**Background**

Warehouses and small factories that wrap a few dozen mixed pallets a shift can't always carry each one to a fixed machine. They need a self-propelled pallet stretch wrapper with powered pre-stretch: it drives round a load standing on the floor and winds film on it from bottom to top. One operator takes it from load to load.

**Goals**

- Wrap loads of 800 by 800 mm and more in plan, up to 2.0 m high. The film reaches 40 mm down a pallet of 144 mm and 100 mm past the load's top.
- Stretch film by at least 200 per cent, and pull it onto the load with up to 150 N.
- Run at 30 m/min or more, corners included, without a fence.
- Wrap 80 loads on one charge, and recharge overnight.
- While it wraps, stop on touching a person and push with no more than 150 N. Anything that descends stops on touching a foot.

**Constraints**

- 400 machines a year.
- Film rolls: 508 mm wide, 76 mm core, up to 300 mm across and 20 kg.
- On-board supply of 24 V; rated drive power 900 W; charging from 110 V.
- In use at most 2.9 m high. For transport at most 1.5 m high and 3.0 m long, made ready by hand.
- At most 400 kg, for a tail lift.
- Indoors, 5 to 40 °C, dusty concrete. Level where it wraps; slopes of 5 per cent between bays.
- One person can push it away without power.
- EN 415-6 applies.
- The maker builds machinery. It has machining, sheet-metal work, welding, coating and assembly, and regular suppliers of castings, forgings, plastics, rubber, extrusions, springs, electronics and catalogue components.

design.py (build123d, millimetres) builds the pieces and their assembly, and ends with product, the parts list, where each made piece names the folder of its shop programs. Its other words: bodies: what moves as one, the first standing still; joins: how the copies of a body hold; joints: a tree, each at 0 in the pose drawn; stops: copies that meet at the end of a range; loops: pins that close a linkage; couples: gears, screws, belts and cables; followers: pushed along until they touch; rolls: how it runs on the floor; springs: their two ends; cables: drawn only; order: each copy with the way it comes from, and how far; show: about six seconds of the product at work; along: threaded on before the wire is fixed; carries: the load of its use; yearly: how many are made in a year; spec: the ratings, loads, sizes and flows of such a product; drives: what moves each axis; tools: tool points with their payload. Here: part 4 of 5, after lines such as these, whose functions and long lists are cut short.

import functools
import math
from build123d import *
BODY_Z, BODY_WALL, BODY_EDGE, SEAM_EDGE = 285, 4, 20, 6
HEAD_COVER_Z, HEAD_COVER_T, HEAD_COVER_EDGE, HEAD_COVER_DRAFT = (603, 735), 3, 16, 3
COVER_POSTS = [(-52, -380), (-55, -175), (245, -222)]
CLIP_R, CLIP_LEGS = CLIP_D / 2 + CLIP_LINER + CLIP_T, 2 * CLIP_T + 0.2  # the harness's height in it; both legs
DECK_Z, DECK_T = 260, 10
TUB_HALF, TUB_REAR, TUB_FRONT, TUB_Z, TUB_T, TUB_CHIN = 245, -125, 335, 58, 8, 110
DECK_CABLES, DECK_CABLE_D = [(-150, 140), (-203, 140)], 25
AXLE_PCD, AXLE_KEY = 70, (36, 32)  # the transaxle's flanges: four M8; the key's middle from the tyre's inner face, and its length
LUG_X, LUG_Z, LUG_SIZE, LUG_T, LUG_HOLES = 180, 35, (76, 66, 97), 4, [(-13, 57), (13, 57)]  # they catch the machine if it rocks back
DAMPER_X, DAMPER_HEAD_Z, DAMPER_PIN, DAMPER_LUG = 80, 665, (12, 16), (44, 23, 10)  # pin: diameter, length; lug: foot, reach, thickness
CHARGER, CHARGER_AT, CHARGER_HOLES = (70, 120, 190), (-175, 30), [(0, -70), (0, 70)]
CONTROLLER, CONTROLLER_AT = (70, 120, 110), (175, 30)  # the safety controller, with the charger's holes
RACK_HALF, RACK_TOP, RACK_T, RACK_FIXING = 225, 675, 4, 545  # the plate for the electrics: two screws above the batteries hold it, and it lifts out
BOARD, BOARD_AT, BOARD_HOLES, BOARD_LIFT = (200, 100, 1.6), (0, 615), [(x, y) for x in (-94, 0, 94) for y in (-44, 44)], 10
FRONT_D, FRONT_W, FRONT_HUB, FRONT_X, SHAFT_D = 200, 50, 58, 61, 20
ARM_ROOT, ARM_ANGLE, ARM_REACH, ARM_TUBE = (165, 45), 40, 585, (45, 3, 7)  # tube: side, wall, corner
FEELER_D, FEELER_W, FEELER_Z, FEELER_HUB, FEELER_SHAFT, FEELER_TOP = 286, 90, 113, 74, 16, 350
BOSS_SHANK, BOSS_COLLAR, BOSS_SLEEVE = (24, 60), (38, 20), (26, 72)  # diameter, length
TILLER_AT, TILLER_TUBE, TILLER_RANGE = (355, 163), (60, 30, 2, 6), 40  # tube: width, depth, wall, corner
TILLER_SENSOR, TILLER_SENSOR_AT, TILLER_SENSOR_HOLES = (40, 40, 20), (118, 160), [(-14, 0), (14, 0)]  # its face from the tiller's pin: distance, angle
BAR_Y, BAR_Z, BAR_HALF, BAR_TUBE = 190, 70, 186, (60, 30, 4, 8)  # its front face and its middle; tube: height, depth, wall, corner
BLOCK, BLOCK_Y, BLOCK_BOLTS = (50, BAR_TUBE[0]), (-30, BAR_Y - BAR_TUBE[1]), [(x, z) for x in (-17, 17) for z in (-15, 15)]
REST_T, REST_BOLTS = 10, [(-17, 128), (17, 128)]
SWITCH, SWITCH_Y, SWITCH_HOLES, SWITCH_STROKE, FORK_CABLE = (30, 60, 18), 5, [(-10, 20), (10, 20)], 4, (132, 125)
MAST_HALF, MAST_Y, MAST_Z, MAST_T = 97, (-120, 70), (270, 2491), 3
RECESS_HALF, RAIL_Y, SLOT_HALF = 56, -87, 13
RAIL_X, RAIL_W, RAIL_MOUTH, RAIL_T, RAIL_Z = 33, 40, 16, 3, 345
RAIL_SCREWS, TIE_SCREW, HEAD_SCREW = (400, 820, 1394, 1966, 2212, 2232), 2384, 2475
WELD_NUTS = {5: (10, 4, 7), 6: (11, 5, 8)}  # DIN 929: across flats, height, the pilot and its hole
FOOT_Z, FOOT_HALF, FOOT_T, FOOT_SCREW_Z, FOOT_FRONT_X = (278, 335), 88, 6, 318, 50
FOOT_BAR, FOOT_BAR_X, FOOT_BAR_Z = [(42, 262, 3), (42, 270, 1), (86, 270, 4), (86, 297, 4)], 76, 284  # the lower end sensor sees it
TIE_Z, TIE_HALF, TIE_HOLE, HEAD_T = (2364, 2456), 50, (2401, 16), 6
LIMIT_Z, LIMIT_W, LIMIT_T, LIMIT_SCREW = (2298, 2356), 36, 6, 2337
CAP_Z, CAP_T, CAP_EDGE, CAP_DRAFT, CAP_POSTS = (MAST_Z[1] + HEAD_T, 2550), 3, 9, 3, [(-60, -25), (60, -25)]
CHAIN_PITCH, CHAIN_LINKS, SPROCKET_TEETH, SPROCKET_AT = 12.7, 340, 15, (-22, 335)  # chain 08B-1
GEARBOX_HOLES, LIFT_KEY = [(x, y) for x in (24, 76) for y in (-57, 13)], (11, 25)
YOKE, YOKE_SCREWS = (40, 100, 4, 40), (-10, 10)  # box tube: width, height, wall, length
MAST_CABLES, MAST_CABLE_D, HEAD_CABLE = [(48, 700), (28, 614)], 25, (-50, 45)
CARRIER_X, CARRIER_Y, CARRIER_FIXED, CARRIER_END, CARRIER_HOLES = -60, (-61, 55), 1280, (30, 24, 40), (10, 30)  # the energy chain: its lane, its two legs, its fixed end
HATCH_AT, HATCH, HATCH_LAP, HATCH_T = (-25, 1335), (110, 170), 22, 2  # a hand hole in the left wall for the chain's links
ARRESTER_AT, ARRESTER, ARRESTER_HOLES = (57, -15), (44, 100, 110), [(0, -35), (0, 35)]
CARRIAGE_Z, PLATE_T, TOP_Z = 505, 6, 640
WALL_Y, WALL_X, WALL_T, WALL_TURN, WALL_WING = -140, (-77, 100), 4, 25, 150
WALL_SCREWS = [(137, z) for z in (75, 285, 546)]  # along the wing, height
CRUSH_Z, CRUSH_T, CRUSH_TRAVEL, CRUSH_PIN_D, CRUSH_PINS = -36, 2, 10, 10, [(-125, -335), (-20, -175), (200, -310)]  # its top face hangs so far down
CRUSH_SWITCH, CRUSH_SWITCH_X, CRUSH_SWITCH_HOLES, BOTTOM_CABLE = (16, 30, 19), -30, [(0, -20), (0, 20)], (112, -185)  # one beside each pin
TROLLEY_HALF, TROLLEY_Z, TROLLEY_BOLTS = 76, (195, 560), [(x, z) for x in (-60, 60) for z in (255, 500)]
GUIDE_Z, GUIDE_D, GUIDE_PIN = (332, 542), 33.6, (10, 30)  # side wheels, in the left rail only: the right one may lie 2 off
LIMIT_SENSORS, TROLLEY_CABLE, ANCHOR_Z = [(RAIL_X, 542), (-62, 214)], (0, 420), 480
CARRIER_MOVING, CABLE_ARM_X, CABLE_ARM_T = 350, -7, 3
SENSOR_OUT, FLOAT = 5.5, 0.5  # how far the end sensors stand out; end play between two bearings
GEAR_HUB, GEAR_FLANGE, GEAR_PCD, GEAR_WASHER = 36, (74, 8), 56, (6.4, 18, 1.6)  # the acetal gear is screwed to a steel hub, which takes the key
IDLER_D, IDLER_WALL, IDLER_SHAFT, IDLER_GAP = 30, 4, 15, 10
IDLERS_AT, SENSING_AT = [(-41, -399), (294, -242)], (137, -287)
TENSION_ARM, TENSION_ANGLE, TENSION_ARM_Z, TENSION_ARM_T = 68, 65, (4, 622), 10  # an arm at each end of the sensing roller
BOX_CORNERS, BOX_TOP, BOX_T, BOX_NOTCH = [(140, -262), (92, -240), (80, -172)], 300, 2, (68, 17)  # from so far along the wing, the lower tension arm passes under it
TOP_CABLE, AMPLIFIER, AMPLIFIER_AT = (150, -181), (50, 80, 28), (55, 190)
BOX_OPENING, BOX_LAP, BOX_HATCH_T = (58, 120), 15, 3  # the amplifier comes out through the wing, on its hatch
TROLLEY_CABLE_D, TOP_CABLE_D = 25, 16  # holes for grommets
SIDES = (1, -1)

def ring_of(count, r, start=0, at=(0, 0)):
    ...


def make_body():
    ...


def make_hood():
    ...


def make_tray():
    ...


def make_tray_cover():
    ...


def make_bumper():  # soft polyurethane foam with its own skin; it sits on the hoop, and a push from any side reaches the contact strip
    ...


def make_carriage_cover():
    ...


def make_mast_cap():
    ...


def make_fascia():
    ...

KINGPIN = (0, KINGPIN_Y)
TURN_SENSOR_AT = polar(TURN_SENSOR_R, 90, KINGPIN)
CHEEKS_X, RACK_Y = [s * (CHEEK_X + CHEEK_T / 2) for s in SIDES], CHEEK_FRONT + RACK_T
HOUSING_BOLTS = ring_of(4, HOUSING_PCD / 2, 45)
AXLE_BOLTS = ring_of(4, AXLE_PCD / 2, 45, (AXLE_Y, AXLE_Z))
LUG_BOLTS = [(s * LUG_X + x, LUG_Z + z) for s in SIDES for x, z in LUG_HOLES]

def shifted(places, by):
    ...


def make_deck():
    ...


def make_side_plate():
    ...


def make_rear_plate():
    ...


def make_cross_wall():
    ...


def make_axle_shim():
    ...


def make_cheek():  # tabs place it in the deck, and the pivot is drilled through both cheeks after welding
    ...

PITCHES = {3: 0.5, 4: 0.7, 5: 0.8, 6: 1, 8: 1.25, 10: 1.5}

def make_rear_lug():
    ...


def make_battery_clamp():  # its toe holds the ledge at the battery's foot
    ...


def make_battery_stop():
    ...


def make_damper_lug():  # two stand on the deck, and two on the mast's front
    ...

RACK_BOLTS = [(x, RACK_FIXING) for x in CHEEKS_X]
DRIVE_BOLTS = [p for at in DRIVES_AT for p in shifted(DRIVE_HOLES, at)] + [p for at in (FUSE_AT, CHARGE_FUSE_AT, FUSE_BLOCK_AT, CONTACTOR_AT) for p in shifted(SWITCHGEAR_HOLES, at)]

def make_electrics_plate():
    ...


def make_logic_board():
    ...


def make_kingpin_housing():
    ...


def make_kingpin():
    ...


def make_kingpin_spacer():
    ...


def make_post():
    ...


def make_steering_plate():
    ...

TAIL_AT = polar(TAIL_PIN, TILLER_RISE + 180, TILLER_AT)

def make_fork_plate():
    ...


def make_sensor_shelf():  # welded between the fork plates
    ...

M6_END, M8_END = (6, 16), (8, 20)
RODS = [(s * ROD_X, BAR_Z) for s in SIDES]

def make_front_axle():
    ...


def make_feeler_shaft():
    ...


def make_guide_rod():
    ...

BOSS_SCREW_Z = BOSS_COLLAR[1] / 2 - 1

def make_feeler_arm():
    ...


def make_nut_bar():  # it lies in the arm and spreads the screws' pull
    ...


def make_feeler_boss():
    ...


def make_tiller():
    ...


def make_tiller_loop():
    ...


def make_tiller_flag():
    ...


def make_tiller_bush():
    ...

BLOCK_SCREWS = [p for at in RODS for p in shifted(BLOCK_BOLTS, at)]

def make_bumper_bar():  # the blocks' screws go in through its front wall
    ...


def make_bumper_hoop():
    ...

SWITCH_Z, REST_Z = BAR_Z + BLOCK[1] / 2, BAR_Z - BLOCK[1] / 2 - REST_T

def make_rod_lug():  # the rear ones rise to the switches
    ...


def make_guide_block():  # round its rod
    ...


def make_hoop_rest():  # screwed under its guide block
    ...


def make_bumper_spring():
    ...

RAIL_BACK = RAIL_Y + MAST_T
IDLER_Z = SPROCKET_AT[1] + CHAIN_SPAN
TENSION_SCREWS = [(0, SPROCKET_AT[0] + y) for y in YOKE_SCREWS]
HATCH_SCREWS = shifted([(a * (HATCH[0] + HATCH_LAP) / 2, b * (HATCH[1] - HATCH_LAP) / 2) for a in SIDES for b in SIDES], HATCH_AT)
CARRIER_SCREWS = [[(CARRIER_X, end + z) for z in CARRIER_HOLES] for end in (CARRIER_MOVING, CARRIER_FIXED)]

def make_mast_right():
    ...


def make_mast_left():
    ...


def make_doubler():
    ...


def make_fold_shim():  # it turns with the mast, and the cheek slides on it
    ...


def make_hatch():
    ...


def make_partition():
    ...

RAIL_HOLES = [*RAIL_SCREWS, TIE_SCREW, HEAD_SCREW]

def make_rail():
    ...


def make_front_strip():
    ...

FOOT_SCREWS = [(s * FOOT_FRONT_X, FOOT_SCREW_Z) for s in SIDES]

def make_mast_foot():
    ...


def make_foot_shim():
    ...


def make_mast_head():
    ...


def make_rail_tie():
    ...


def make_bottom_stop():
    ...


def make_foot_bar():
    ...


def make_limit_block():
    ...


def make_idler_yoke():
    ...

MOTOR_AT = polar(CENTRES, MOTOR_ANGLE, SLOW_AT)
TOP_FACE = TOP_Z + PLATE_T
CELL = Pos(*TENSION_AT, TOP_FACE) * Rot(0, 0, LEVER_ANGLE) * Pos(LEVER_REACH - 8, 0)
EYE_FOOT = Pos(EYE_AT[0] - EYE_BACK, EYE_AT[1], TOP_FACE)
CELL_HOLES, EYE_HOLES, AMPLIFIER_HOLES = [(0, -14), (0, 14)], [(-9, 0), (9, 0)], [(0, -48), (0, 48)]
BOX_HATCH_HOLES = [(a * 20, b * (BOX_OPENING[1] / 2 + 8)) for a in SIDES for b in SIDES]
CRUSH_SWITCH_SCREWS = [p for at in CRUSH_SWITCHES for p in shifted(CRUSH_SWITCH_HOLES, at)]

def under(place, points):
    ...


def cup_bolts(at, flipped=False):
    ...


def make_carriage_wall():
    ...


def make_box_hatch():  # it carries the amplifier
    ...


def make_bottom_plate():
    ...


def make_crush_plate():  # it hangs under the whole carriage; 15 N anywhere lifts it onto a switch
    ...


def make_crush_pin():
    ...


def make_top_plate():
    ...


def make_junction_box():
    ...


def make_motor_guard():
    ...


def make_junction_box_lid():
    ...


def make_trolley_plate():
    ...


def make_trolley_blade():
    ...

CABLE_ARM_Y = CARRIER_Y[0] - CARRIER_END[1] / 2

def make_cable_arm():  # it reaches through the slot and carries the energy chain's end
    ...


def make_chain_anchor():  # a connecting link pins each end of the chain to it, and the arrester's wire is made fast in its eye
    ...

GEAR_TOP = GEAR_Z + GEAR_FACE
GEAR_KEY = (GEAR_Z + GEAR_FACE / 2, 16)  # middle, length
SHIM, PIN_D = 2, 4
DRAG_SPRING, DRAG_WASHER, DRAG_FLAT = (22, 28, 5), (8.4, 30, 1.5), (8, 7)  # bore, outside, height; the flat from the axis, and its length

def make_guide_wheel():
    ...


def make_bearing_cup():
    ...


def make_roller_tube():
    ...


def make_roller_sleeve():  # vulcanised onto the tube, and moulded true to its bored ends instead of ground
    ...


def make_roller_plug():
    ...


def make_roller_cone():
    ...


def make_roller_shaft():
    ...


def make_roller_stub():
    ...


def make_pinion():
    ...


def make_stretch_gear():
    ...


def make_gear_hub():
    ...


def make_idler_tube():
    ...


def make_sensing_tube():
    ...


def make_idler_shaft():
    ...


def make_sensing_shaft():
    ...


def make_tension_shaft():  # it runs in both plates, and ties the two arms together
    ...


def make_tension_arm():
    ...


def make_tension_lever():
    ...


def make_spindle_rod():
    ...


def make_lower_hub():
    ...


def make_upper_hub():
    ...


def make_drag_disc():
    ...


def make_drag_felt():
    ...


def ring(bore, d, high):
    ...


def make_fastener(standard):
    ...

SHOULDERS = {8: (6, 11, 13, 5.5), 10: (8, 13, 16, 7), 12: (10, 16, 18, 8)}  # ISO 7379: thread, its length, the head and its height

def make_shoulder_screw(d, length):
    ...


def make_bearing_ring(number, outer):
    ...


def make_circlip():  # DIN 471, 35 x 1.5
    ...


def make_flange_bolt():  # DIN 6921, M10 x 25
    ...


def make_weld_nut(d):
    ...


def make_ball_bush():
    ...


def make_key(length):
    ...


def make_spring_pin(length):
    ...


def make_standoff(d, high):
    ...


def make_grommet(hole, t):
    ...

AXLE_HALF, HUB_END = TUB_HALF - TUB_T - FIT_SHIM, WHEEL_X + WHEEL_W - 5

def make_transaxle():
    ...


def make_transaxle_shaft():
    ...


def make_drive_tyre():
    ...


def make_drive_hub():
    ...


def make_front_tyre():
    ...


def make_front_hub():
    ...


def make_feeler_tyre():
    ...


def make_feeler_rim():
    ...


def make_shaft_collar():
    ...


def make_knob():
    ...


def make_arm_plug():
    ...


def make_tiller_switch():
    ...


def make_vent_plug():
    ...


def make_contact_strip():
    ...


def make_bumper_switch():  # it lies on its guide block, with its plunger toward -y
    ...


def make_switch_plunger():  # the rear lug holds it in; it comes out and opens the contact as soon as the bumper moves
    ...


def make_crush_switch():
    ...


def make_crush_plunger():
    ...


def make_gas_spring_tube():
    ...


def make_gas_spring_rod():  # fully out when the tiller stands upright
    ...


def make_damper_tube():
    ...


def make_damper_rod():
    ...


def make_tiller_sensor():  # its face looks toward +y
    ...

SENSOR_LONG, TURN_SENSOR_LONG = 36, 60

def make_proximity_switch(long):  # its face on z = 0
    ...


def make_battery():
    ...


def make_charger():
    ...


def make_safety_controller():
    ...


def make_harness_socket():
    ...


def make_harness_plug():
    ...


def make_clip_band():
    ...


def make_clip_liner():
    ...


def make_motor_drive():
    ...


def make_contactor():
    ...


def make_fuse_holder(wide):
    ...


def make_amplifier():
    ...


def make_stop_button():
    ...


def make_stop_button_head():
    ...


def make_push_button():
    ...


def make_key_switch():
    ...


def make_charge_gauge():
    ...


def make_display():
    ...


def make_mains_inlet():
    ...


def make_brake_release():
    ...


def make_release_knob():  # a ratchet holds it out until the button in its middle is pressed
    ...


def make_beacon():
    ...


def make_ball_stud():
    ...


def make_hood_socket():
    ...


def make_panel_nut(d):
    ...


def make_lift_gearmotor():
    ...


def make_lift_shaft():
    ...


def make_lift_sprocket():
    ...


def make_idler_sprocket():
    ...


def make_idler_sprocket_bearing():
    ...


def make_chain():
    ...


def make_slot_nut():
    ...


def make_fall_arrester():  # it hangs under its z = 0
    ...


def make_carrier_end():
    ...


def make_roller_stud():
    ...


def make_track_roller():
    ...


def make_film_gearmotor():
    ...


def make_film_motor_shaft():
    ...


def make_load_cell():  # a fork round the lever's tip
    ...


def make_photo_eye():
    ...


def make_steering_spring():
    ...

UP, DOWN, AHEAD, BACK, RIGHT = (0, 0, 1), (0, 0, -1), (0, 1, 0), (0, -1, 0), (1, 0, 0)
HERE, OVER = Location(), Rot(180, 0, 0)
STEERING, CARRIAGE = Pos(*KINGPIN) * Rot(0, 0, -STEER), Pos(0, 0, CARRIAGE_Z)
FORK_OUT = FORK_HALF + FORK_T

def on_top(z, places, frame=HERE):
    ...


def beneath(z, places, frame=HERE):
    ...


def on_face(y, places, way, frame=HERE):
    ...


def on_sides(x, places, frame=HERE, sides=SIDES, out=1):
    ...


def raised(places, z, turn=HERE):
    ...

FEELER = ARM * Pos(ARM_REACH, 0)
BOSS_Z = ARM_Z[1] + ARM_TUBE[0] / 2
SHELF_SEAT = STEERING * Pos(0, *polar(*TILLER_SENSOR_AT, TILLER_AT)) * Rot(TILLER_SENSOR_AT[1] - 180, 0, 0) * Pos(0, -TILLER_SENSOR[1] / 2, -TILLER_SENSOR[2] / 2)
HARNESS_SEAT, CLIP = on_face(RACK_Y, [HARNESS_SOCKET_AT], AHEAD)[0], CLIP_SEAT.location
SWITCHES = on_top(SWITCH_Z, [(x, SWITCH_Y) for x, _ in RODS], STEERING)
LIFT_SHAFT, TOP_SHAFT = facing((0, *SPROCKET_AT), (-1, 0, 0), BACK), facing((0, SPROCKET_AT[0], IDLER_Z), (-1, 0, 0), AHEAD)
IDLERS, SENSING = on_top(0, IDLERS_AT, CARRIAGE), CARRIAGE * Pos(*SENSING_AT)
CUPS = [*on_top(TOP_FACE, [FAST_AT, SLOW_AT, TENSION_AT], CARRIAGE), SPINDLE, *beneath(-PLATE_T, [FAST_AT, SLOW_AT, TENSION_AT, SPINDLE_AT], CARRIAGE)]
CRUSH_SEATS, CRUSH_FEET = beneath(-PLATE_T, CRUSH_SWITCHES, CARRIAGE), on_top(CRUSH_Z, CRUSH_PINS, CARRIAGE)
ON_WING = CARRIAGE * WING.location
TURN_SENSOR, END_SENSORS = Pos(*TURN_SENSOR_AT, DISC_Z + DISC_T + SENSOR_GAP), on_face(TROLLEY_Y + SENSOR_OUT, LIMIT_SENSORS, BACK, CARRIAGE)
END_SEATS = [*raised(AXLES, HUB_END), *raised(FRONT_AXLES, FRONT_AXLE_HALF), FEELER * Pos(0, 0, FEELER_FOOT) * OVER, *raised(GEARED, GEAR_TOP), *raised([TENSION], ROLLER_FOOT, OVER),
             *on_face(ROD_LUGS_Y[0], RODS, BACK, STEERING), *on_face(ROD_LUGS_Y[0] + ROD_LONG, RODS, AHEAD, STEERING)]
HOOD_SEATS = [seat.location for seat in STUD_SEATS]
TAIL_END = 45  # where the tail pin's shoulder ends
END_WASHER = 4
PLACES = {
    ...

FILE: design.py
    "Wall grommet": on_face(WALL_Y - WALL_T, [TROLLEY_CABLE], BACK, CARRIAGE),
    "Top grommet": on_top(TOP_FACE, [TOP_CABLE], CARRIAGE) + on_top(0, [BOTTOM_CABLE], CARRIAGE),
    "Crush pin": on_top(0, CRUSH_PINS, CARRIAGE),
    "Crush sleeve": CRUSH_FEET,
    "Rail nut": on_face(RAIL_BACK, [(s * RAIL_X, z) for s in SIDES for z in RAIL_SCREWS], AHEAD),
    "Foot nut": on_face(MAST_Y[0] + MAST_T, [(s * FOOT_BAR_X, FOOT_BAR_Z) for s in SIDES], AHEAD),
    "Box nut": on_top(WALL_T + BOX_T, WALL_SCREWS, ON_WING),
    "Cover standoff": on_top(TOP_FACE, COVER_POSTS, CARRIAGE),
}

FASTENERS = {
    "Lug screw": ("ISO7380 M8x12", on_face(TUB_REAR - LUG_T, LUG_BOLTS, BACK)),
    "Transaxle screw": ("ISO4017 M8x25", on_sides(TUB_HALF, AXLE_BOLTS)),
    "End screw": ("ISO4017 M8x16", raised(END_SEATS, END_WASHER)),
    "Housing screw": ("ISO4762 M8x20", on_top(DECK_Z + 10, shifted(HOUSING_BOLTS, KINGPIN))),
    "Sensor nut": ("ISO4035 M12x1", [Pos(*TURN_SENSOR_AT, DECK_Z), *raised(END_SENSORS, SENSOR_OUT + PLATE_T + WALL_T)]),
    "Clamp screw": ("ISO4017 M8x35", raised(PLACES["Clamp washer"], 2)),
    "Controller screw": ("ISO4762 M6x12", on_top(DECK_Z + 2, shifted(CHARGER_HOLES, CONTROLLER_AT))),
    "Clip screw": ("ISO7380 M5x16", raised([CLIP], CLIP_LEGS)),
    "Clip nut": ("ISO7040 M5", raised([CLIP], -BODY_WALL, OVER)),
    "Rest screw": ("ISO4017 M8x20", beneath(REST_Z, [p for x, _ in RODS for p in shifted(REST_BOLTS, (x, 0))], STEERING)),
    "Shelf screw": ("ISO4762 M4x25", on_top(TILLER_SENSOR[2], TILLER_SENSOR_HOLES, SHELF_SEAT)),
    "Box hatch screw": ("ISO7380 M4x8", beneath(-BOX_HATCH_T, shifted(BOX_HATCH_HOLES, AMPLIFIER_AT), ON_WING)),
    "Charger screw": ("ISO4762 M6x12", on_top(DECK_Z + 2, shifted(CHARGER_HOLES, CHARGER_AT))),
    "Plate screw": ("ISO7380 M5x12", on_face(RACK_Y, RACK_BOLTS, AHEAD)),
    "Unit screw": ("ISO7380 M4x6", on_face(RACK_Y + 2, DRIVE_BOLTS, AHEAD)),
    "Ear screw": ("ISO7380 M4x6", on_top(2, shifted(AMPLIFIER_HOLES, AMPLIFIER_AT), ON_WING) + beneath(-PLATE_T - 2, CRUSH_SWITCH_SCREWS, CARRIAGE)),
    "Board screw": ("ISO4762 M3x6", raised(PLACES["Board standoff"], BOARD_LIFT + BOARD[2])),
    "Body screw": ("ISO4017 M8x40", raised(PLACES["Body washer"], 2)),
    "Pin nut": ("ISO7040 M5", raised(HOOD_SEATS, -BODY_WALL, OVER)),
    "Boss nut": ("ISO4035 M24x1.5", raised([FEELER], BOSS_Z - ARM_TUBE[0], OVER)),
    "Height screw": ("ISO4026 M8x12", on_sides(FEELER_SHAFT / 2 + 12, [(0, BOSS_Z + BOSS_SCREW_Z)], FEELER, [1])),
    "Collar screw": ("ISO4026 M6x8", on_sides(FEELER_SHAFT / 2 + 8, [(0, 6)], PLACES["Shaft collar"][0], [1])),
    "Tiller washer": ("ISO7089 M10", on_sides(FORK_OUT, [TILLER_AT], STEERING, [-1])),
    "Tiller nut": ("ISO7040 M10", on_sides(FORK_OUT + 2, [TILLER_AT], STEERING, [-1])),
    "Tail washer": ("ISO7089 M8", on_sides(TAIL_END, [TAIL_AT], STEERING, [-1])),
    "Tail nut": ("ISO7040 M8", on_sides(TAIL_END + 1.6, [TAIL_AT], STEERING, [-1])),
    "Block screw": ("ISO4762 M6x16", on_face(BLOCK_Y[1] + BAR_TUBE[2], BLOCK_SCREWS, AHEAD, STEERING)),
    "Switch screw": ("ISO4762 M4x25", [p for switch in SWITCHES for p in on_top(SWITCH[2], SWITCH_HOLES, switch)]),
    "Rail screw": ("ISO7380 M5x12", on_face(RAIL_Y - RAIL_T, [(s * RAIL_X, z) for z in RAIL_HOLES for s in SIDES], BACK)),
    "Stop screw": ("ISO7380 M6x12", on_face(RAIL_Y - MAST_T, [(s * RAIL_X, FOOT_SCREW_Z) for s in SIDES], BACK)),
    "Foot screw": ("ISO7380 M6x12", on_face(MAST_Y[1], FOOT_SCREWS, AHEAD)),
    "Foot bar screw": ("ISO7380 M6x16", on_face(MAST_Y[0] - LIMIT_T, [(s * FOOT_BAR_X, FOOT_BAR_Z) for s in SIDES], BACK)),
    "Hatch screw": ("ISO7380 M4x6", on_sides(MAST_HALF + HATCH_T, HATCH_SCREWS, sides=[-1])),
    "Carrier screw": ("ISO7380 M4x8", on_face(CABLE_ARM_Y - CABLE_ARM_T, CARRIER_SCREWS[0], BACK, CARRIAGE) + on_face(MAST_Y[1], CARRIER_SCREWS[1], AHEAD)),
    "Arrester screw": ("ISO7380 M6x16", on_top(CAP_Z[0], shifted(ARRESTER_HOLES, ARRESTER_AT))),
    "Gearbox screw": ("ISO7380 M6x16", beneath(FOOT_Z[0], GEARBOX_HOLES)),
    "Sprocket screw": ("ISO4026 M6x10", on_sides(22.5, [(0, 14)], LIFT_SHAFT, [1])),
    "Limit screw": ("ISO7380 M6x16", on_face(MAST_Y[0] - LIMIT_T, [(RAIL_X, LIMIT_SCREW)], BACK)),
    "Yoke bolt": ("ISO4017 M10x55", on_sides(YOKE[0] / 2, [(SPROCKET_AT[0], IDLER_Z)], sides=[1])),
    "Yoke nut": ("ISO7040 M10", on_sides(YOKE[0] / 2, [(SPROCKET_AT[0], IDLER_Z)], sides=[-1])),
    "Tension screw": ("ISO4017 M6x70", beneath(IDLER_Z + YOKE[1] / 2 - YOKE[2], TENSION_SCREWS)),
    "Tension nut": ("ISO4032 M6", on_top(IDLER_Z + YOKE[1] / 2, TENSION_SCREWS)),
    "Tension locknut": ("ISO7040 M6", on_top(CAP_Z[0], TENSION_SCREWS)),
    "Cap screw": ("ISO7380 M5x10", on_top(CAP_Z[1], CAP_POSTS)),
    "Trolley screw": ("ISO4762 M6x10", on_face(WALL_Y - WALL_T, TROLLEY_BOLTS, BACK, CARRIAGE)),
    "Cup screw": ("ISO7380 M5x10", [p for cup in CUPS for p in on_top(5, cup_bolts((0, 0)), cup)]),
    "Motor screw": ("ISO7380 M6x16", on_top(TOP_FACE, cup_bolts(MOTOR_AT), CARRIAGE)),
    "Idler screw": ("ISO7380 M6x16", on_top(TOP_FACE, IDLERS_AT, CARRIAGE) + beneath(-PLATE_T, IDLERS_AT, CARRIAGE)),
    "Sensing screw": ("ISO7380 M6x20", [SENSING * Pos(0, 0, TENSION_ARM_Z[0]) * OVER, SENSING * Pos(0, 0, TENSION_ARM_Z[1] + TENSION_ARM_T)]),
    "Gear screw": ("ISO7380 M6x20", raised(PLACES["Gear washer"], GEAR_WASHER[2])),
    "Crush screw": ("ISO7380 M5x10", raised(CRUSH_FEET, -CRUSH_T, OVER)),
    "Sensor screw": ("ISO4762 M4x12", beneath(TOP_Z, under(CELL, CELL_HOLES) + under(EYE_FOOT, EYE_HOLES), CARRIAGE)),
    "Wing screw": ("ISO7380 M5x12", beneath(0, WALL_SCREWS, ON_WING)),
    "Cover screw": ("ISO7380 M5x10", on_top(HEAD_COVER_Z[1], COVER_POSTS, CARRIAGE)),
}
PLACES.update({name: places for name, (_, places) in FASTENERS.items()})
CAP_POST_H, COVER_POST_H = CAP_Z[1] - CAP_T - CAP_Z[0], HEAD_COVER_Z[1] - HEAD_COVER_T - TOP_FACE


def placed(name, piece=None):
    return [place * (piece or make_fastener(FASTENERS[name][0])) for place in PLACES[name]]


if __name__ == "__main__":
    assembly = Compound(children=[
        *placed("Deck", make_deck()),  # Deck
        *placed("Rear plate", make_rear_plate()),  # Rear plate
        *placed("Cross wall", make_cross_wall()),  # Cross wall
        *placed("Electrics plate", make_electrics_plate()),  # Electrics plate
        *placed("Body", make_body()),  # Body
        *placed("Mast right", make_mast_right()),  # Mast right
        *placed("Mast left", make_mast_left()),  # Mast left
        *placed("Mast foot", make_mast_foot()),  # Mast foot
        *placed("Mast head", make_mast_head()),  # Mast head
        *placed("Rail tie", make_rail_tie()),  # Rail tie
        *placed("Foot bar", make_foot_bar()),  # Foot bar
        *placed("Mast cap", make_mast_cap()),  # Mast cap
        *placed("Lift gearmotor", make_lift_gearmotor()),  # Lift gearmotor
        *placed("Chain", make_chain()),  # Chain
        *placed("Hatch", make_hatch()),  # Hatch
        *placed("Partition", make_partition()),  # Partition
        *placed("Foot shim", make_foot_shim()),  # Foot shim
        *placed("Steering plate", make_steering_plate()),  # Steering plate
        *placed("Kingpin", make_kingpin()),  # Kingpin
        *placed("Tiller", make_tiller()),  # Tiller

        *placed("Tiller flag", make_tiller_flag()),  # Tiller flag
        *placed("Sensor shelf", make_sensor_shelf()),  # Sensor shelf
        *placed("Tiller sensor", make_tiller_sensor()),  # Tiller sensor
        *placed("Bumper", make_bumper()),  # Bumper
        *placed("Bumper bar", make_bumper_bar()),  # Bumper bar
        *placed("Bumper hoop", make_bumper_hoop()),  # Bumper hoop
        *placed("Rod lug", make_rod_lug()),  # Rod lug
        *placed("Contact strip", make_contact_strip()),  # Contact strip
        *placed("Guide block", make_guide_block()),  # Guide block
        *placed("Hoop rest", make_hoop_rest()),  # Hoop rest
        *placed("Carriage wall", make_carriage_wall()),  # Carriage wall
        *placed("Bottom plate", make_bottom_plate()),  # Bottom plate
        *placed("Top plate", make_top_plate()),  # Top plate
        *placed("Junction box", make_junction_box()),  # Junction box
        *placed("Junction box lid", make_junction_box_lid()),  # Junction box lid
        *placed("Box hatch", make_box_hatch()),  # Box hatch
        *placed("Motor guard", make_motor_guard()),  # Motor guard
        *placed("Trolley plate", make_trolley_plate()),  # Trolley plate
        *placed("Chain anchor", make_chain_anchor()),  # Chain anchor
        *placed("Cable arm", make_cable_arm()),  # Cable arm
        *placed("Crush plate", make_crush_plate()),  # Crush plate
        *placed("Crush pin", make_crush_pin()),  # Crush pin
        *placed("Crush sleeve", ring(CRUSH_PIN_D + 0.2, 16, -CRUSH_Z - PLATE_T - CRUSH_TRAVEL)),  # Crush sleeve
        *placed("Crush switch", make_crush_switch()),  # Crush switch
        *placed("Crush plunger", make_crush_plunger()),  # Crush plunger
        *placed("Carriage cover", make_carriage_cover()),  # Carriage cover
        *placed("Transaxle shaft", make_transaxle_shaft()),  # Transaxle shaft
        *placed("Drive tyre", make_drive_tyre()),  # Drive tyre
        *placed("Drive hub", make_drive_hub()),  # Drive hub
        *placed("Roller tube", make_roller_tube()),  # Roller tube
        *placed("Roller sleeve", make_roller_sleeve()),  # Roller sleeve
        *placed("Roller plug", make_roller_plug()),  # Roller plug
        *placed("Roller cone", make_roller_cone()),  # Roller cone
        *placed("Roller shaft", make_roller_shaft()),  # Roller shaft
        *placed("Roller stub", make_roller_stub()),  # Roller stub
        *placed("Spindle rod", make_spindle_rod()),  # Spindle rod
        *placed("Lower hub", make_lower_hub()),  # Lower hub
        *placed("Upper hub", make_upper_hub()),  # Upper hub
        *placed("Kingpin bearing outer", make_bearing_ring(6007, True)),  # Kingpin bearing outer
        *placed("Kingpin bearing inner", make_bearing_ring(6007, False)),  # Kingpin bearing inner
        *placed("Roller bearing outer", make_bearing_ring(6004, True)),  # Roller bearing outer
        *placed("Roller bearing inner", make_bearing_ring(6004, False)),  # Roller bearing inner
        *placed("Idler bearing outer", make_bearing_ring(6802, True)),  # Idler bearing outer
        *placed("Idler bearing inner", make_bearing_ring(6802, False)),  # Idler bearing inner
        *placed("Front tyre", make_front_tyre()),  # Front tyre
        *placed("Front hub", make_front_hub()),  # Front hub
        *placed("Feeler tyre", make_feeler_tyre()),  # Feeler tyre
        *placed("Feeler rim", make_feeler_rim()),  # Feeler rim
        *placed("Gas spring tube", make_gas_spring_tube()),  # Gas spring tube
        *placed("Gas spring rod", make_gas_spring_rod()),  # Gas spring rod
        *placed("Damper tube", make_damper_tube()),  # Damper tube
        *placed("Damper rod", make_damper_rod()),  # Damper rod
        *placed("Damper lug", make_damper_lug()),  # Damper lug
        *placed("Damper pin", make_shoulder_screw(*DAMPER_PIN)),  # Damper pin
        *placed("Bumper switch", make_bumper_switch()),  # Bumper switch
        *placed("Switch plunger", make_switch_plunger()),  # Switch plunger
        *placed("Stop button", make_stop_button()),  # Stop button
        *placed("Stop button head", make_stop_button_head()),  # Stop button head
        *placed("Lift shaft", make_lift_shaft()),  # Lift shaft
        *placed("Lift sprocket", make_lift_sprocket()),  # Lift sprocket
        *placed("Idler sprocket", make_idler_sprocket()),  # Idler sprocket
        *placed("Idler sprocket bearing", make_idler_sprocket_bearing()),  # Idler sprocket bearing
        *placed("Side plate", make_side_plate()),  # Side plate
        *placed("Cheek", make_cheek()),  # Cheek
        *placed("Post", make_post()),  # Post
        *placed("Rear lug", make_rear_lug()),  # Rear lug
        *placed("Transaxle", make_transaxle()),  # Transaxle
        *placed("Axle shim", make_axle_shim()),  # Axle shim
        *placed("Wheel key", make_key(AXLE_KEY[1])),  # Wheel key
        *placed("End washer", ring(8.4, 30, END_WASHER)),  # End washer
        *placed("Kingpin housing", make_kingpin_housing()),  # Kingpin housing
        *placed("Kingpin spacer", make_kingpin_spacer()),  # Kingpin spacer
        *placed("Kingpin circlip", make_circlip()),  # Kingpin circlip
        *placed("Steering spring", make_steering_spring()),  # Steering spring
        *placed("Proximity switch", make_proximity_switch(SENSOR_LONG)),  # Proximity switch
        *placed("Steering sensor", make_proximity_switch(TURN_SENSOR_LONG)),  # Steering sensor
        *placed("Battery", make_battery()),  # Battery
        *placed("Battery clamp", make_battery_clamp()),  # Battery clamp
        *placed("Clamp washer", ring(8.4, 24, 2)),  # Clamp washer
        *placed("Battery stop", make_battery_stop()),  # Battery stop
        *placed("Charger", make_charger()),  # Charger
        *placed("Safety controller", make_safety_controller()),  # Safety controller
        *placed("Harness socket", make_harness_socket()),  # Harness socket
        *placed("Harness plug", make_harness_plug()),  # Harness plug
        *placed("Clip band", make_clip_band()),  # Clip band
        *placed("Clip liner", make_clip_liner()),  # Clip liner
        *placed("Motor drive", make_motor_drive()),  # Motor drive
        *placed("Contactor", make_contactor()),  # Contactor
        *placed("Fuse holder", make_fuse_holder(30)),  # Fuse holder
        *placed("Charge fuse", make_fuse_holder(24)),  # Charge fuse
        *placed("Fuse block", make_fuse_holder(46)),  # Fuse block
        *placed("Plate grommet", make_grommet(MAST_CABLE_D, RACK_T)),  # Plate grommet
        *placed("Mains inlet", make_mains_inlet()),  # Mains inlet
        *placed("Brake release", make_brake_release()),  # Brake release
        *placed("Release knob", make_release_knob()),  # Release knob
        *placed("Ball stud", make_ball_stud()),  # Ball stud
        *placed("Hood socket", make_hood_socket()),  # Hood socket
        *placed("Hood", make_hood()),  # Hood
        *placed("Board standoff", make_standoff(3, BOARD_LIFT)),  # Board standoff
        *placed("Logic board", make_logic_board()),  # Logic board
        *placed("Deck grommet", make_grommet(DECK_CABLE_D, DECK_T)),  # Deck grommet
        *placed("Body spacer", ring(8.4, 20, BODY_Z - DECK_Z)),  # Body spacer
        *placed("Body washer", ring(8.4, 24, 2)),  # Body washer
        *placed("Tray", make_tray()),  # Tray
        *placed("Tray cover", make_tray_cover()),  # Tray cover
        *placed("Fascia", make_fascia()),  # Fascia
        *placed("Push button", make_push_button()),  # Push button
        *placed("Button nut", make_panel_nut(16)),  # Button nut
        *placed("Key switch", make_key_switch()),  # Key switch
        *placed("Charge gauge", make_charge_gauge()),  # Charge gauge
        *placed("Display", make_display()),  # Display
        *placed("Switch nut", make_panel_nut(22)),  # Switch nut
        *placed("Fork plate", make_fork_plate()),  # Fork plate
        *placed("Front axle", make_front_axle()),  # Front axle
        *placed("Wheel spacer", ring(SHAFT_D + 0.2, 30, FRONT_X - FORK_OUT - 0.5)),  # Wheel spacer
        *placed("Feeler arm", make_feeler_arm()),  # Feeler arm
        *placed("Nut bar", make_nut_bar()),  # Nut bar
        *placed("Arm screw", make_flange_bolt()),  # Arm screw
        *placed("Arm plug", make_arm_plug()),  # Arm plug
        *placed("Feeler boss", make_feeler_boss()),  # Feeler boss
        *placed("Feeler shaft", make_feeler_shaft()),  # Feeler shaft
        *placed("Shaft collar", make_shaft_collar()),  # Shaft collar
        *placed("Knob", make_knob()),  # Knob
        *placed("Tiller loop", make_tiller_loop()),  # Tiller loop
        *placed("Tiller bush", make_tiller_bush()),  # Tiller bush
        *placed("Tiller switch", make_tiller_switch()),  # Tiller switch
        *placed("Tiller grommet", make_grommet(14, TILLER_TUBE[2])),  # Tiller grommet
        *placed("Tiller pin", make_shoulder_screw(12, 2 * FORK_OUT)),  # Tiller pin
        *placed("Tail pin", make_shoulder_screw(10, 100)),  # Tail pin
        *placed("Strut pin", make_shoulder_screw(10, 16)),  # Strut pin
        *placed("Strut spacer", ring(10.2, 16, 4.5)),  # Strut spacer
        *placed("Guide rod", make_guide_rod()),  # Guide rod
        *placed("Ball bush", make_ball_bush()),  # Ball bush
        *placed("Bumper spring", make_bumper_spring()),  # Bumper spring
        *placed("Vent plug", make_vent_plug()),  # Vent plug
        *placed("Doubler", make_doubler()),  # Doubler
        *placed("Fold shim", make_fold_shim()),  # Fold shim
        *placed("Fold screw", make_shoulder_screw(12, 10)),  # Fold screw
        *placed("Lock screw", make_flange_bolt()),  # Lock screw
        *placed("Rail", make_rail()),  # Rail
        *placed("Front strip", make_front_strip()),  # Front strip
        *placed("Bottom stop", make_bottom_stop()),  # Bottom stop
        *placed("Limit block", make_limit_block()),  # Limit block
        *placed("Slot nut", make_slot_nut()),  # Slot nut
        *placed("Idler yoke", make_idler_yoke()),  # Idler yoke
        *placed("Sprocket key", make_key(LIFT_KEY[1])),  # Sprocket key
        *placed("Cap standoff", make_standoff(5, CAP_POST_H)),  # Cap standoff
        *placed("Beacon", make_beacon()),  # Beacon
        *placed("Fall arrester", make_fall_arrester()),  # Fall arrester
        *placed("Carrier end", make_carrier_end()),  # Carrier end
        *placed("Mast grommet", make_grommet(MAST_CABLE_D, MAST_T)),  # Mast grommet
        *placed("Head grommet", make_grommet(TOP_CABLE_D, HEAD_T)),  # Head grommet
        *placed("Trolley blade", make_trolley_blade()),  # Trolley blade
        *placed("Roller stud", make_roller_stud()),  # Roller stud
        *placed("Track roller", make_track_roller()),  # Track roller
        *placed("Guide wheel", make_guide_wheel()),  # Guide wheel
        *placed("Guide pin", make_shoulder_screw(*GUIDE_PIN)),  # Guide pin
        *placed("Bearing cup", make_bearing_cup()),  # Bearing cup
        *placed("Pinion", make_pinion()),  # Pinion
        *placed("Stretch gear", make_stretch_gear()),  # Stretch gear
        *placed("Gear hub", make_gear_hub()),  # Gear hub
        *placed("Gear key", make_key(GEAR_KEY[1])),  # Gear key
        *placed("Short pin", make_spring_pin(30)),  # Short pin
        *placed("Long pin", make_spring_pin(60)),  # Long pin
        *placed("Film gearmotor", make_film_gearmotor()),  # Film gearmotor
        *placed("Film motor shaft", make_film_motor_shaft()),  # Film motor shaft
        *placed("Idler tube", make_idler_tube()),  # Idler tube
        *placed("Idler shaft", make_idler_shaft()),  # Idler shaft
        *placed("Idler spacer", ring(IDLER_SHAFT + 0.1, 18, IDLER_GAP)),  # Idler spacer
        *placed("Sensing spacer", ring(IDLER_SHAFT + 0.1, 18, SHIM)),  # Sensing spacer
        *placed("Sensing tube", make_sensing_tube()),  # Sensing tube
        *placed("Sensing shaft", make_sensing_shaft()),  # Sensing shaft
        *placed("Tension shaft", make_tension_shaft()),  # Tension shaft
        *placed("Tension arm", make_tension_arm()),  # Tension arm
        *placed("Tension lever", make_tension_lever()),  # Tension lever
        *placed("Shim", ring(SHAFT_D, 27, SHIM)),  # Shim
        *placed("Drag disc", make_drag_disc()),  # Drag disc
        *placed("Drag felt", make_drag_felt()),  # Drag felt
        *placed("Drag spring", ring(*DRAG_SPRING)),  # Drag spring
        *placed("Drag washer", ring(*DRAG_WASHER)),  # Drag washer
        *placed("Drag screw", make_fastener("ISO7380 M8x20")),  # Drag screw
        *placed("Load cell", make_load_cell()),  # Load cell
        *placed("Photo eye", make_photo_eye()),  # Photo eye
        *placed("Amplifier", make_amplifier()),  # Amplifier
        *placed("Wall grommet", make_grommet(TROLLEY_CABLE_D, WALL_T + PLATE_T)),  # Wall grommet
        *placed("Top grommet", make_grommet(TOP_CABLE_D, PLATE_T)),  # Top grommet
        *placed("Rail nut", make_weld_nut(5)),  # Rail nut
        *placed("Foot nut", make_weld_nut(6)),  # Foot nut
        *placed("Box nut", make_weld_nut(5)),  # Box nut
        *placed("Cover standoff", make_standoff(5, COVER_POST_H)),  # Cover standoff
        *placed("Lug screw"),  # Lug screw
        *placed("Transaxle screw"),  # Transaxle screw
        *placed("End screw"),  # End screw
        *placed("Housing screw"),  # Housing screw
        *placed("Sensor nut"),  # Sensor nut
        *placed("Clamp screw"),  # Clamp screw
        *placed("Controller screw"),  # Controller screw
        *placed("Clip screw"),  # Clip screw
        *placed("Clip nut"),  # Clip nut
        *placed("Rest screw"),  # Rest screw
        *placed("Shelf screw"),  # Shelf screw
        *placed("Box hatch screw"),  # Box hatch screw
        *placed("Charger screw"),  # Charger screw
        *placed("Plate screw"),  # Plate screw
        *placed("Unit screw"),  # Unit screw
        *placed("Ear screw"),  # Ear screw
        *placed("Board screw"),  # Board screw
        *placed("Body screw"),  # Body screw
        *placed("Pin nut"),  # Pin nut
        *placed("Boss nut"),  # Boss nut
        *placed("Height screw"),  # Height screw
        *placed("Collar screw"),  # Collar screw
        *placed("Tiller washer"),  # Tiller washer
        *placed("Tiller nut"),  # Tiller nut
        *placed("Tail washer"),  # Tail washer
        *placed("Tail nut"),  # Tail nut
        *placed("Block screw"),  # Block screw
        *placed("Switch screw"),  # Switch screw
        *placed("Rail screw"),  # Rail screw
        *placed("Stop screw"),  # Stop screw
        *placed("Foot screw"),  # Foot screw
        *placed("Foot bar screw"),  # Foot bar screw
        *placed("Hatch screw"),  # Hatch screw
        *placed("Carrier screw"),  # Carrier screw
        *placed("Arrester screw"),  # Arrester screw
        *placed("Gearbox screw"),  # Gearbox screw
        *placed("Sprocket screw"),  # Sprocket screw
        *placed("Limit screw"),  # Limit screw
        *placed("Yoke bolt"),  # Yoke bolt
        *placed("Yoke nut"),  # Yoke nut
        *placed("Tension screw"),  # Tension screw
        *placed("Tension nut"),  # Tension nut
        *placed("Tension locknut"),  # Tension locknut
        *placed("Cap screw"),  # Cap screw
        *placed("Trolley screw"),  # Trolley screw
        *placed("Cup screw"),  # Cup screw
        *placed("Motor screw"),  # Motor screw
        *placed("Idler screw"),  # Idler screw
        *placed("Sensing screw"),  # Sensing screw
        *placed("Gear washer", ring(*GEAR_WASHER)),  # Gear washer
        *placed("Gear screw"),  # Gear screw
        *placed("Crush screw"),  # Crush screw
        *placed("Sensor screw"),  # Sensor screw
        *placed("Wing screw"),  # Wing screw
        *placed("Cover screw"),  # Cover screw
    ])


# ---------------------------------------------------------------- the product
def every(*names):
    return [f"{name}-{k + 1}" for name in names for k in range(len(PLACES[name]))]


def some(name, *numbers):
    return [f"{name}-{k}" for k in numbers]


def place_of(copy):
    name, number = copy.rsplit("-", 1)
    return PLACES[name][int(number) - 1]


def spot(frame, *point):
    return [round(c, 3) for c in (frame * Pos(*point)).position]


def way(frame, direction=UP):
    return [round(c, 6) for c in (frame * Pos(*direction)).position - frame.position]


def threads(d, pitch, ends, male=False):
    """Threads from places, each so deep against its z."""
    return [{"male": male, "d": d, "pitch": pitch, "from": spot(p, 0, 0, 0), "to": spot(p, 0, 0, -deep)} for p, deep in ends]


def tapped_at(d, deep, places):
    return threads(d, PITCHES[d], [(p, deep) for p in places])


def bought(what, grams, finish="zinc steel", material="steel", tapped=None, **more):
    return {"bought": what, "material": material, "finish": finish, "grams": grams, **({"threads": tapped} if tapped else {}), **more}


def shoulder_screw(d, length, grams):
    m, deep = SHOULDERS[d][:2]
    return bought(f"shoulder screw {d} x {length}, M{m}, ISO 7379, 12.9", grams, "blackened steel", "alloy steel 12.9", threads(m, PITCHES[m], [(HERE, deep)], True))


def standoff(d, high, grams):
    return bought(f"hexagon standoff M{d} x {high:g}, male-female", grams, tapped=tapped_at(d, 2.6 * d, [Pos(0, 0, high)]) + threads(d, PITCHES[d], [(HERE, 6)], True))


def panel_part(what, grams, d, pitch, finish="black plastic"):
    return bought(what, grams, finish, "pa6", threads(d, pitch, [(HERE, 15)], True))


BLUE, BLUE_PLASTIC, BRIGHT, SILVER, BLACK = "#1b3c5c paint", "#24445f plastic", "zinc steel", "aluminium", "black plastic"
MADE = {
    ("mild steel S235", BLUE): ["Deck", "Side plate", "Rear plate", "Cross wall", "Cheek", "Rear lug", "Post", "Steering plate", "Kingpin", "Fork plate", "Front axle", "Feeler arm", "Tiller", "Tiller loop", "Bumper bar", "Mast right", "Mast left", "Doubler",
                                "Mast head", "Hatch", "Partition", "Carriage wall", "Bottom plate", "Top plate", "Junction box", "Junction box lid", "Motor guard", "Box hatch", "Battery stop", "Damper lug", "Sensor shelf", "Tiller flag"],
    ("mild steel S235", BRIGHT): ["Battery clamp", "Electrics plate", "Kingpin housing", "Kingpin spacer", "Feeler boss", "Mast foot", "Rail tie", "Bottom stop", "Foot bar", "Idler yoke", "Trolley plate", "Trolley blade", "Chain anchor",
                                  "Cable arm", "Tension arm", "Tension lever", "Drag disc", "Nut bar", "Crush pin", "Hoop rest"],
    ("stainless steel 304", "stainless steel"): ["Axle shim", "Fold shim", "Foot shim"],
    ("mild steel S235", "black paint"): ["Limit block", "Bumper hoop", "Rod lug"],
    ("hardened shaft steel", "steel"): ["Guide rod"],
    ("steel C45", BRIGHT): ["Feeler shaft", "Roller shaft", "Roller stub", "Gear hub", "Idler shaft", "Sensing shaft", "Tension shaft", "Spindle rod"],
    ("steel C45", "blackened steel"): ["Pinion"],
    ("aluminium 6063-T6", SILVER): ["Rail", "Front strip", "Roller tube", "Idler tube", "Sensing tube"],
    ("aluminium 6061-T6", SILVER): ["Bearing cup", "Guide block"],
    ("aluminium 6061-T6", "#34343a paint"): ["Roller plug", "Roller cone"],
    ("aluminium 5052-H32", SILVER): ["Fascia"],
    ("aluminium 5052-H32", BLUE): ["Crush plate"],
    ("phosphor bronze", "bronze"): ["Tiller bush"],
    ("acetal (POM)", BLACK): ["Guide wheel", "Lower hub", "Upper hub"],
    ("acetal (POM)", "white plastic"): ["Stretch gear"],
    ("HDPE", BLUE_PLASTIC): ["Body"],
    ("HDPE", "#a8a89c plastic"): ["Hood"],
    ("foam", "#222222 rubber"): ["Bumper"],
    ("ABS", BLUE_PLASTIC): ["Tray", "Tray cover", "Mast cap", "Carriage cover"],
    ("rubber NBR", "black rubber"): ["Roller sleeve"],
    ("felt", "grey felt"): ["Drag felt"],
    ("spring steel", BRIGHT): ["Steering spring", "Bumper spring"],
    ("FR4", "green plastic"): ["Logic board"],
}
TRANSAXLE = "transaxle 24 V 400 W: permanent-magnet motor, gearbox 27:1, differential, power-off brake 6 N m with hand release"
LIFT_UNIT = "worm gear motor 24 V 250 W, gearbox 80:1, with power-off brake and Hall pulses"
FILM_UNIT = "planetary gear motor 24 V 250 W, gearbox 8:1, 400 rpm"
DRIVE_WHEEL, FRONT_WHEEL = "solid rubber drive wheel 270 x 70, bore 20 with keyway", "solid wheel 200 x 50, bore 20, roller bearing, rubber, 205 kg"
FEELER_WHEEL, STRUT_UNIT = "pneumatic wheel 11 x 4.00-6, bore 16, ball bearings", "gas spring 8/18, stroke 40, length 195, 750 N, with an eye and a slotted fork end"
LIMIT_SWITCH, STOP_UNIT = "plunger limit switch 24 V 3 A, two contacts, closed while pressed, 4 of travel", "latching mushroom switch for emergency stop, 24 V 6 A, 2 NC"
CRUSH_UNIT, ROLLER_UNIT = "plunger limit switch 24 V 3 A, 2 NC, positive opening, 3 N, 10 of travel", "stud track roller 26 x 8, M6, sealed ball bearing, polyamide tyre, 400 N"
IDLER_UNIT = "idler sprocket 08B-1, 15 teeth, with ball bearing, bore 10"
CLIP_UNIT = "P-clip 10 mm, band 12 wide, rubber-lined steel, M5"
DAMPER_UNIT = "hydraulic damper with eyes 12/28, stroke 150, length 500, 3,200 N at 30 mm/s outward, free inward"
RELEASE_UNIT = "push-button locking pull knob with ratchet, Bowden cable and monitor contact 24 V, stroke 15, for a 22 mm hole"
BOUGHT = {
    "Transaxle": bought(TRANSAXLE, 18000, "grey paint", "aluminium", tapped_at(8, 14, on_sides(AXLE_HALF, ring_of(4, AXLE_PCD / 2, 45)))),
    "Transaxle shaft": bought(TRANSAXLE, 440, "steel", tapped=tapped_at(*M8_END, [Pos(0, 0, HUB_END - 1)])),
    "Drive tyre": bought(DRIVE_WHEEL, 4000, "#34302c rubber", "rubber"),
    "Drive hub": bought(DRIVE_WHEEL, 2300),
    "Front tyre": bought(FRONT_WHEEL, 716, "#4a4640 rubber", "rubber"),
    "Front hub": bought(FRONT_WHEEL, 437, BLACK, "pa6"),
    "Feeler tyre": bought(FEELER_WHEEL, 1400, "black rubber", "rubber"),
    "Feeler rim": bought(FEELER_WHEEL, 1500, "black paint"),
    "Shaft collar": bought("shaft collar DIN 705 A, 16", 38, tapped=tapped_at(6, 6, on_sides(14, [(0, 6)], sides=[1]))),
    "Knob": bought("tapered knob 38 x 53 with stud M8 x 16", 50, BLACK, "bakelite", threads(8, 1.25, [(HERE, 16)], True)),
    "Arm plug": bought("tube end plug for tube 45 x 45 x 3", 18, BLACK, "polyethylene"),
    "Tiller switch": bought("end cap for tube 60 x 30 with two push buttons 24 V, two contacts each", 45, BLACK, "pa6"),
    "Gas spring tube": bought(STRUT_UNIT, 95, "black paint"),
    "Gas spring rod": bought(STRUT_UNIT, 80, "chrome"),
    "Damper tube": bought(DAMPER_UNIT, 680, "black paint"),
    "Damper rod": bought(DAMPER_UNIT, 260, "chrome"),
    "Damper pin": shoulder_screw(*DAMPER_PIN, 36),
    "Tiller sensor": bought("fail-safe inductive switch 40 x 40 x 20, 24 V, two monitored outputs, 4 mm", 70, "light grey plastic", "pa6"),
    "Safety controller": bought("safety controller 24 V 5 W, PL d: eight two-channel inputs with test pulses, input for a contact strip, feedback input, two force-guided contacts 6 A, six safe outputs", 600, "yellow plastic", "ABS"),
    "Harness socket": bought("circular panel socket, 19 poles, 24 V 5 A, keyed, for a 22 mm hole", 35, "nickel", "brass", threads(22, 1.5, [(HERE, 15)], True) + threads(20, 1, [(Pos(0, 0, 13), 10)], True)),
    "Harness plug": bought("circular cable plug, 19 poles, 24 V 5 A, keyed, with screw coupling and cable grip", 60, "nickel", "brass", threads(20, 1, [(Pos(0, 0, 13), 10)])),
    "Clip band": bought(CLIP_UNIT, 5.4, "zinc steel", "zinc steel"),
    "Clip liner": bought(CLIP_UNIT, 1.1, "black rubber", "rubber", flexible=True),
    "Drag spring": bought("crest-to-crest wave spring 28 x 22, free height 10, 200 N at 5", 5, "steel", "spring steel"),
    "Drag screw": bought("button head screw ISO 7380 M8 x 20 with a locking patch, DIN 267-28", 11, "blackened steel", tapped=threads(8, PITCHES[8], [(HERE, 20)], True)),
    "Bumper switch": bought(LIMIT_SWITCH, 60, "grey plastic", "pa6"),
    "Switch plunger": bought(LIMIT_SWITCH, 3, BLACK, "acetal (POM)"),
    "Crush switch": bought(CRUSH_UNIT, 18, BLACK, "pa6"),
    "Crush plunger": bought(CRUSH_UNIT, 1, BLACK, "acetal (POM)"),
    "Contact strip": bought("safety contact strip 16 x 5 with end resistor 8.2 kohm, 24 V 10 mA, self-adhesive, 1,420 long, 30 N", 130, "black rubber", "rubber", flexible=True),
    "Roller stud": bought(ROLLER_UNIT, 9, "steel", "bearing steel", threads(6, PITCHES[6], [(HERE, PLATE_T)], True)),
    "Track roller": bought(ROLLER_UNIT, 12, "white plastic", "pa6"),
    "Fall arrester": bought("load arrester 100 kg, inertia reel with 2.5 m of steel wire 3 mm", 1200, SILVER, "aluminium", tapped_at(6, 14, on_top(0, ARRESTER_HOLES))),
    "Carrier end": bought("end bracket of an energy chain, inside 22 x 14, with cable clamp", 15, BLACK, "pa6", tapped_at(4, 5, on_face(CARRIER_END[1] / 2, [(0, z) for z in CARRIER_HOLES], AHEAD))),
    "Ball stud": bought("ball stud 9, M5 x 12", 7, tapped=threads(5, PITCHES[5], [(HERE, 12)], True)),
    "Hood socket": bought("rubber snap grommet for a ball stud 9, 12 mm hole, 4 mm panel", 1, "black rubber", "rubber", flexible=True),
    "Vent plug": bought("ribbed push-in plug 20, head 44", 7, "light grey plastic", "polyethylene"),
    **{name: bought(f"inductive proximity switch M12 x {long}, flush, 24 V, PNP, 4 mm", grams, "nickel", "brass", threads(12, 1, [(Pos(0, 0, long), long)], True))
       for name, long, grams in (("Proximity switch", SENSOR_LONG, 25), ("Steering sensor", TURN_SENSOR_LONG, 35))},
    "Battery": bought("sealed lead-acid traction battery (AGM) 12 V 100 Ah, with handles and post covers", 37000, "dark grey plastic", "PP"),
    "Charger": bought("battery charger 110 V to 24 V 12 A, class II, with fused input, fused output and fused lock-out contact", 2000, SILVER, "aluminium"),
    "Motor drive": bought("PWM motor drive 24 V 70 A, reversing, with an enable input for each way, set current limit and ramps", 450, SILVER, "aluminium"),
    "Contactor": bought("DC contactor 24 V 100 A, coil 24 V 8 W, with mirror contact", 350, BLACK, "pa6"),
    "Fuse holder": bought("strip fuse 100 A 48 V in its holder", 90, BLACK, "pa6"),
    "Charge fuse": bought("blade fuse 20 A 32 V in its holder", 40, BLACK, "pa6"),
    "Fuse block": bought("covered fuse block 32 V, three ways, with fuses of 60 A, 20 A and 20 A", 120, BLACK, "pa6"),
    "Amplifier": bought("load-cell amplifier 24 V with latched 12-pole plug and terminals", 130, "grey plastic", "ABS"),
    "Load cell": bought("fork load cell 300 N, strain gauge bridge", 45, SILVER, "aluminium", tapped_at(4, 10, beneath(0, CELL_HOLES))),
    "Photo eye": bought("diffuse photo-electric switch 24 V, 1 m", 45, BLACK, "ABS", tapped_at(4, 10, beneath(0, EYE_HOLES))),
    "Stop button": panel_part(STOP_UNIT, 42, 22, 1.5, "light grey plastic"),
    "Stop button head": bought(STOP_UNIT, 14, "red plastic", "pa6"),
    "Push button": panel_part("panel push button 16 mm, momentary, two contacts, 24 V 3 A", 16, 16, 1),
    "Key switch": panel_part("panel key switch 22 mm, 24 V 6 A", 55, 22, 1.5),
    "Charge gauge": panel_part("battery gauge 24 V for a 22 mm hole", 25, 22, 1.5),
    "Display": panel_part("serial display module 24 V 0.5 W for a 22 mm hole", 30, 22, 1.5),
    "Mains inlet": panel_part("panel mains inlet 110 V 10 A, two poles, with sprung cap, for a 22 mm hole", 30, 22, 1.5),
    "Brake release": panel_part(RELEASE_UNIT, 110, 22, 1.5),
    "Release knob": bought(RELEASE_UNIT, 30, BLACK, "pa6"),
    "Beacon": panel_part("flashing LED beacon 24 V 2 W, amber, for a 22 mm hole", 70, 22, 1.5, "orange plastic"),
    "Button nut": bought("panel nut M16 x 1", 3, "nickel", "brass", threads(16, 1, [(Pos(0, 0, 4), 4)])),
    "Switch nut": bought("panel nut M22 x 1.5", 2, "grey plastic", "pa6", threads(22, 1.5, [(Pos(0, 0, 4), 4)])),
    "Lift gearmotor": bought(LIFT_UNIT, 7000, "grey paint", "aluminium", tapped_at(6, 14, beneath(FOOT_Z[0] + FOOT_T, GEARBOX_HOLES))),
    "Lift shaft": bought(LIFT_UNIT, 240, "steel"),
    "Lift sprocket": bought("sprocket 08B-1, 15 teeth, bore 20, keyway 6", 341, "steel", "steel C45", tapped_at(6, 9.7, on_sides(22.5, [(0, 14)], sides=[1]))),
    "Idler sprocket": bought(IDLER_UNIT, 170, "steel"),
    "Idler sprocket bearing": bought(IDLER_UNIT, 60, "steel"),
    "Chain": bought(f"roller chain 08B-1, simplex, {CHAIN_LINKS - 4} pitches with a connecting link at each end", 3020, "blackened steel"),
    "Slot nut": bought("channel nut M6, 33 x 20 x 6", 30, tapped=tapped_at(6, 6, [Pos(0, 0, 6)])),
    "Film gearmotor": bought(FILM_UNIT, 4200, BLUE, "steel", tapped_at(6, 14, on_top(0, cup_bolts((0, 0))))),
    "Film motor shaft": bought(FILM_UNIT, 220, "steel", tapped=tapped_at(*M8_END, [Pos(0, 0, GEAR_TOP - 0.5)])),
    "Kingpin circlip": bought("shaft circlip DIN 471 35 x 1.5, groove 33 x 1.6", 4, "blackened steel", "spring steel", flexible=True),
    "Tiller pin": shoulder_screw(12, 2 * FORK_OUT, 93),
    "Tail pin": shoulder_screw(10, 100, 75),
    "Strut pin": shoulder_screw(10, 16, 24),
    "Fold screw": shoulder_screw(12, 10, 31),
    **{name: bought("hex flange bolt M10 x 25, class 8.8, zinc plated, DIN 6921", 30, tapped=threads(10, PITCHES[10], [(Pos(0, 0, -3), 22)], True)) for name in ("Lock screw", "Arm screw")},
    **{name: bought(f"hexagon weld nut M{d}, DIN 929", d - 3, "steel", tapped=tapped_at(d, WELD_NUTS[d][1] + 0.7, [Pos(0, 0, WELD_NUTS[d][1])])) for name, d in (("Rail nut", 5), ("Box nut", 5), ("Foot nut", 6))},
    "Ball bush": bought("linear ball bush 16 x 28 x 70, long, 1230 N dynamic, 2350 N static", 145, "steel", "bearing steel"),
    "Guide pin": shoulder_screw(*GUIDE_PIN, 33),
    "Board standoff": standoff(3, BOARD_LIFT, 2),
    "Cap standoff": standoff(5, CAP_POST_H, 21),
    "Cover standoff": standoff(5, COVER_POST_H, 36),
    "Short pin": bought("slotted spring pin ISO 8752 4 x 30", 1.8, "steel", "spring steel"),
    "Long pin": bought("slotted spring pin ISO 8752 4 x 60", 3.6, "steel", "spring steel"),
    **{name: bought(f"parallel key DIN 6885 A 6 x 6 x {key[1]}", 0.27 * key[1], "steel", "steel C45") for name, key in (("Wheel key", AXLE_KEY), ("Sprocket key", LIFT_KEY), ("Gear key", GEAR_KEY))},
    **{name: bought(what, grams) for name, what, grams in (
        ("End washer", "heavy washer M8, 8.4 x 30 x 4", 20), ("Body washer", "large washer ISO 7093 M8, 8.4 x 24 x 2", 6), ("Gear washer", "large washer ISO 7093 M6, 6.4 x 18 x 1.6", 3),
        ("Clamp washer", "large washer ISO 7093 M8, 8.4 x 24 x 2", 6), ("Drag washer", "mudguard washer M8, 8.4 x 30 x 1.5", 8),
        ("Crush sleeve", "spacer sleeve 10.2 x 16 x 20", 19), ("Sensing spacer", "spacer ring 15.1 x 18 x 2", 1),
        ("Wheel spacer", "spacer sleeve 20.2 x 30 x 20.5", 62), ("Strut spacer", "spacer sleeve 10.2 x 16 x 4.5", 4), ("Idler spacer", "spacer sleeve 15.1 x 18 x 10", 6), ("Shim", "shim ring 20 x 27 x 2", 4))},
    "Body spacer": bought("spacer sleeve 8.4 x 20 x 25", 51, "blackened steel"),
    **{name: bought(f"rubber grommet for a {hole} mm hole, {t} mm panel", 4, "black rubber", "rubber", flexible=True) for name, hole, t in (
        ("Deck grommet", DECK_CABLE_D, DECK_T), ("Plate grommet", MAST_CABLE_D, RACK_T), ("Mast grommet", MAST_CABLE_D, MAST_T), ("Tiller grommet", 14, TILLER_TUBE[2]),
        ("Wall grommet", TROLLEY_CABLE_D, WALL_T + PLATE_T), ("Top grommet", TOP_CABLE_D, PLATE_T), ("Head grommet", TOP_CABLE_D, HEAD_T))},
    **{f"{name} bearing {half}": {"bought": f"BEARING {number}"} for name, number in (("Roller", 6004), ("Idler", 6802)) for half in ("outer", "inner")},
    **{f"Kingpin bearing {half}": bought("sealed ball bearing 6007, 35 x 62 x 14", grams, "steel", "bearing steel") for half, grams in (("outer", 105), ("inner", 50))},
    **{name: {"bought": standard} for name, (standard, _) in FASTENERS.items()},
}
PIECES = {**{name: {"folder": name.lower().replace(" ", "_"), "material": material, "finish": finish} for (material, finish), names in MADE.items() for name in names}, **BOUGHT}
PIECES["Feeler boss"]["threads"] = threads(BOSS_SHANK[0], 1.5, [(Pos(0, 0, 18 - BOSS_SHANK[1]), 18)], True)
for name in ("Lug screw", "Wing screw", "Limit screw"):
    PIECES[name]["finish"] = BRIGHT


def roller(k):
    return [f"{name}-{k}" for name in ("Roller tube", "Roller sleeve", "Roller plug", "Roller cone", "Roller shaft", "Roller stub", "Short pin", "Long pin", "Gear key")] + some("Roller bearing inner", k, k + 4) + [f"End washer-{k + 5}", f"End screw-{k + 5}"]


BODIES = {
    "frame": ["Deck-1"],
    **{f"{hand} wheel": [f"{name}-{k}" for name in ("Transaxle shaft", "Drive tyre", "Drive hub", "Wheel key", "End washer", "End screw")] for k, hand in ((1, "right"), (2, "left"))},
    "steering": every("Steering plate", "Kingpin", "Fork plate", "Bumper bar", "Front axle", "Wheel spacer", "Kingpin bearing inner", "Kingpin circlip", "Feeler arm", "Nut bar", "Arm screw", "Arm plug", "Feeler boss", "Boss nut", "Height screw", "Feeler shaft", "Shaft collar",
                      "Collar screw", "Knob", "Tiller pin", "Tiller washer", "Tiller nut", "Strut pin", "Guide block", "Ball bush", "Block screw", "Bumper switch", "Switch screw", "Bumper spring",
                      "Hoop rest", "Rest screw", "Sensor shelf", "Tiller sensor", "Shelf screw")
    + some("Post", 3, 4, 5) + some("End washer", 3, 4, 5) + some("End screw", 3, 4, 5) + ["Strut spacer-1"],
    **{f"{hand} front wheel": [f"Front tyre-{k}", f"Front hub-{k}"] for k, hand in ((1, "right"), (2, "left"))},
    "feeler": every("Feeler tyre", "Feeler rim"),
    "tiller": every("Tiller", "Tiller loop", "Tiller flag", "Tiller bush", "Tiller switch", "Tiller grommet", "Tail pin", "Tail washer", "Tail nut") + some("Strut spacer", 2, 3),
    "strut tube": ["Gas spring tube-1"],
    "strut rod": ["Gas spring rod-1"],
    **{copy.lower().replace("-", " "): [copy] for copy in every("Damper tube", "Damper rod")},
    "brake release": ["Release knob-1"],
    "bumper": every("Bumper", "Bumper hoop", "Rod lug", "Contact strip", "Vent plug", "Guide rod") + some("End washer", 10, 11, 12, 13) + some("End screw", 10, 11, 12, 13),
    **{f"plunger {k}": [f"Switch plunger-{k}"] for k in (1, 2)},

    "hood": every("Hood", "Hood socket", "Tray", "Tray cover", "Fascia", "Push button", "Button nut", "Key switch", "Charge gauge", "Display", "Stop button", "Clip band", "Clip liner", "Clip screw", "Clip nut") + some("Switch nut", 1, 2, 3, 4),
    "stop button": ["Stop button head-1"],
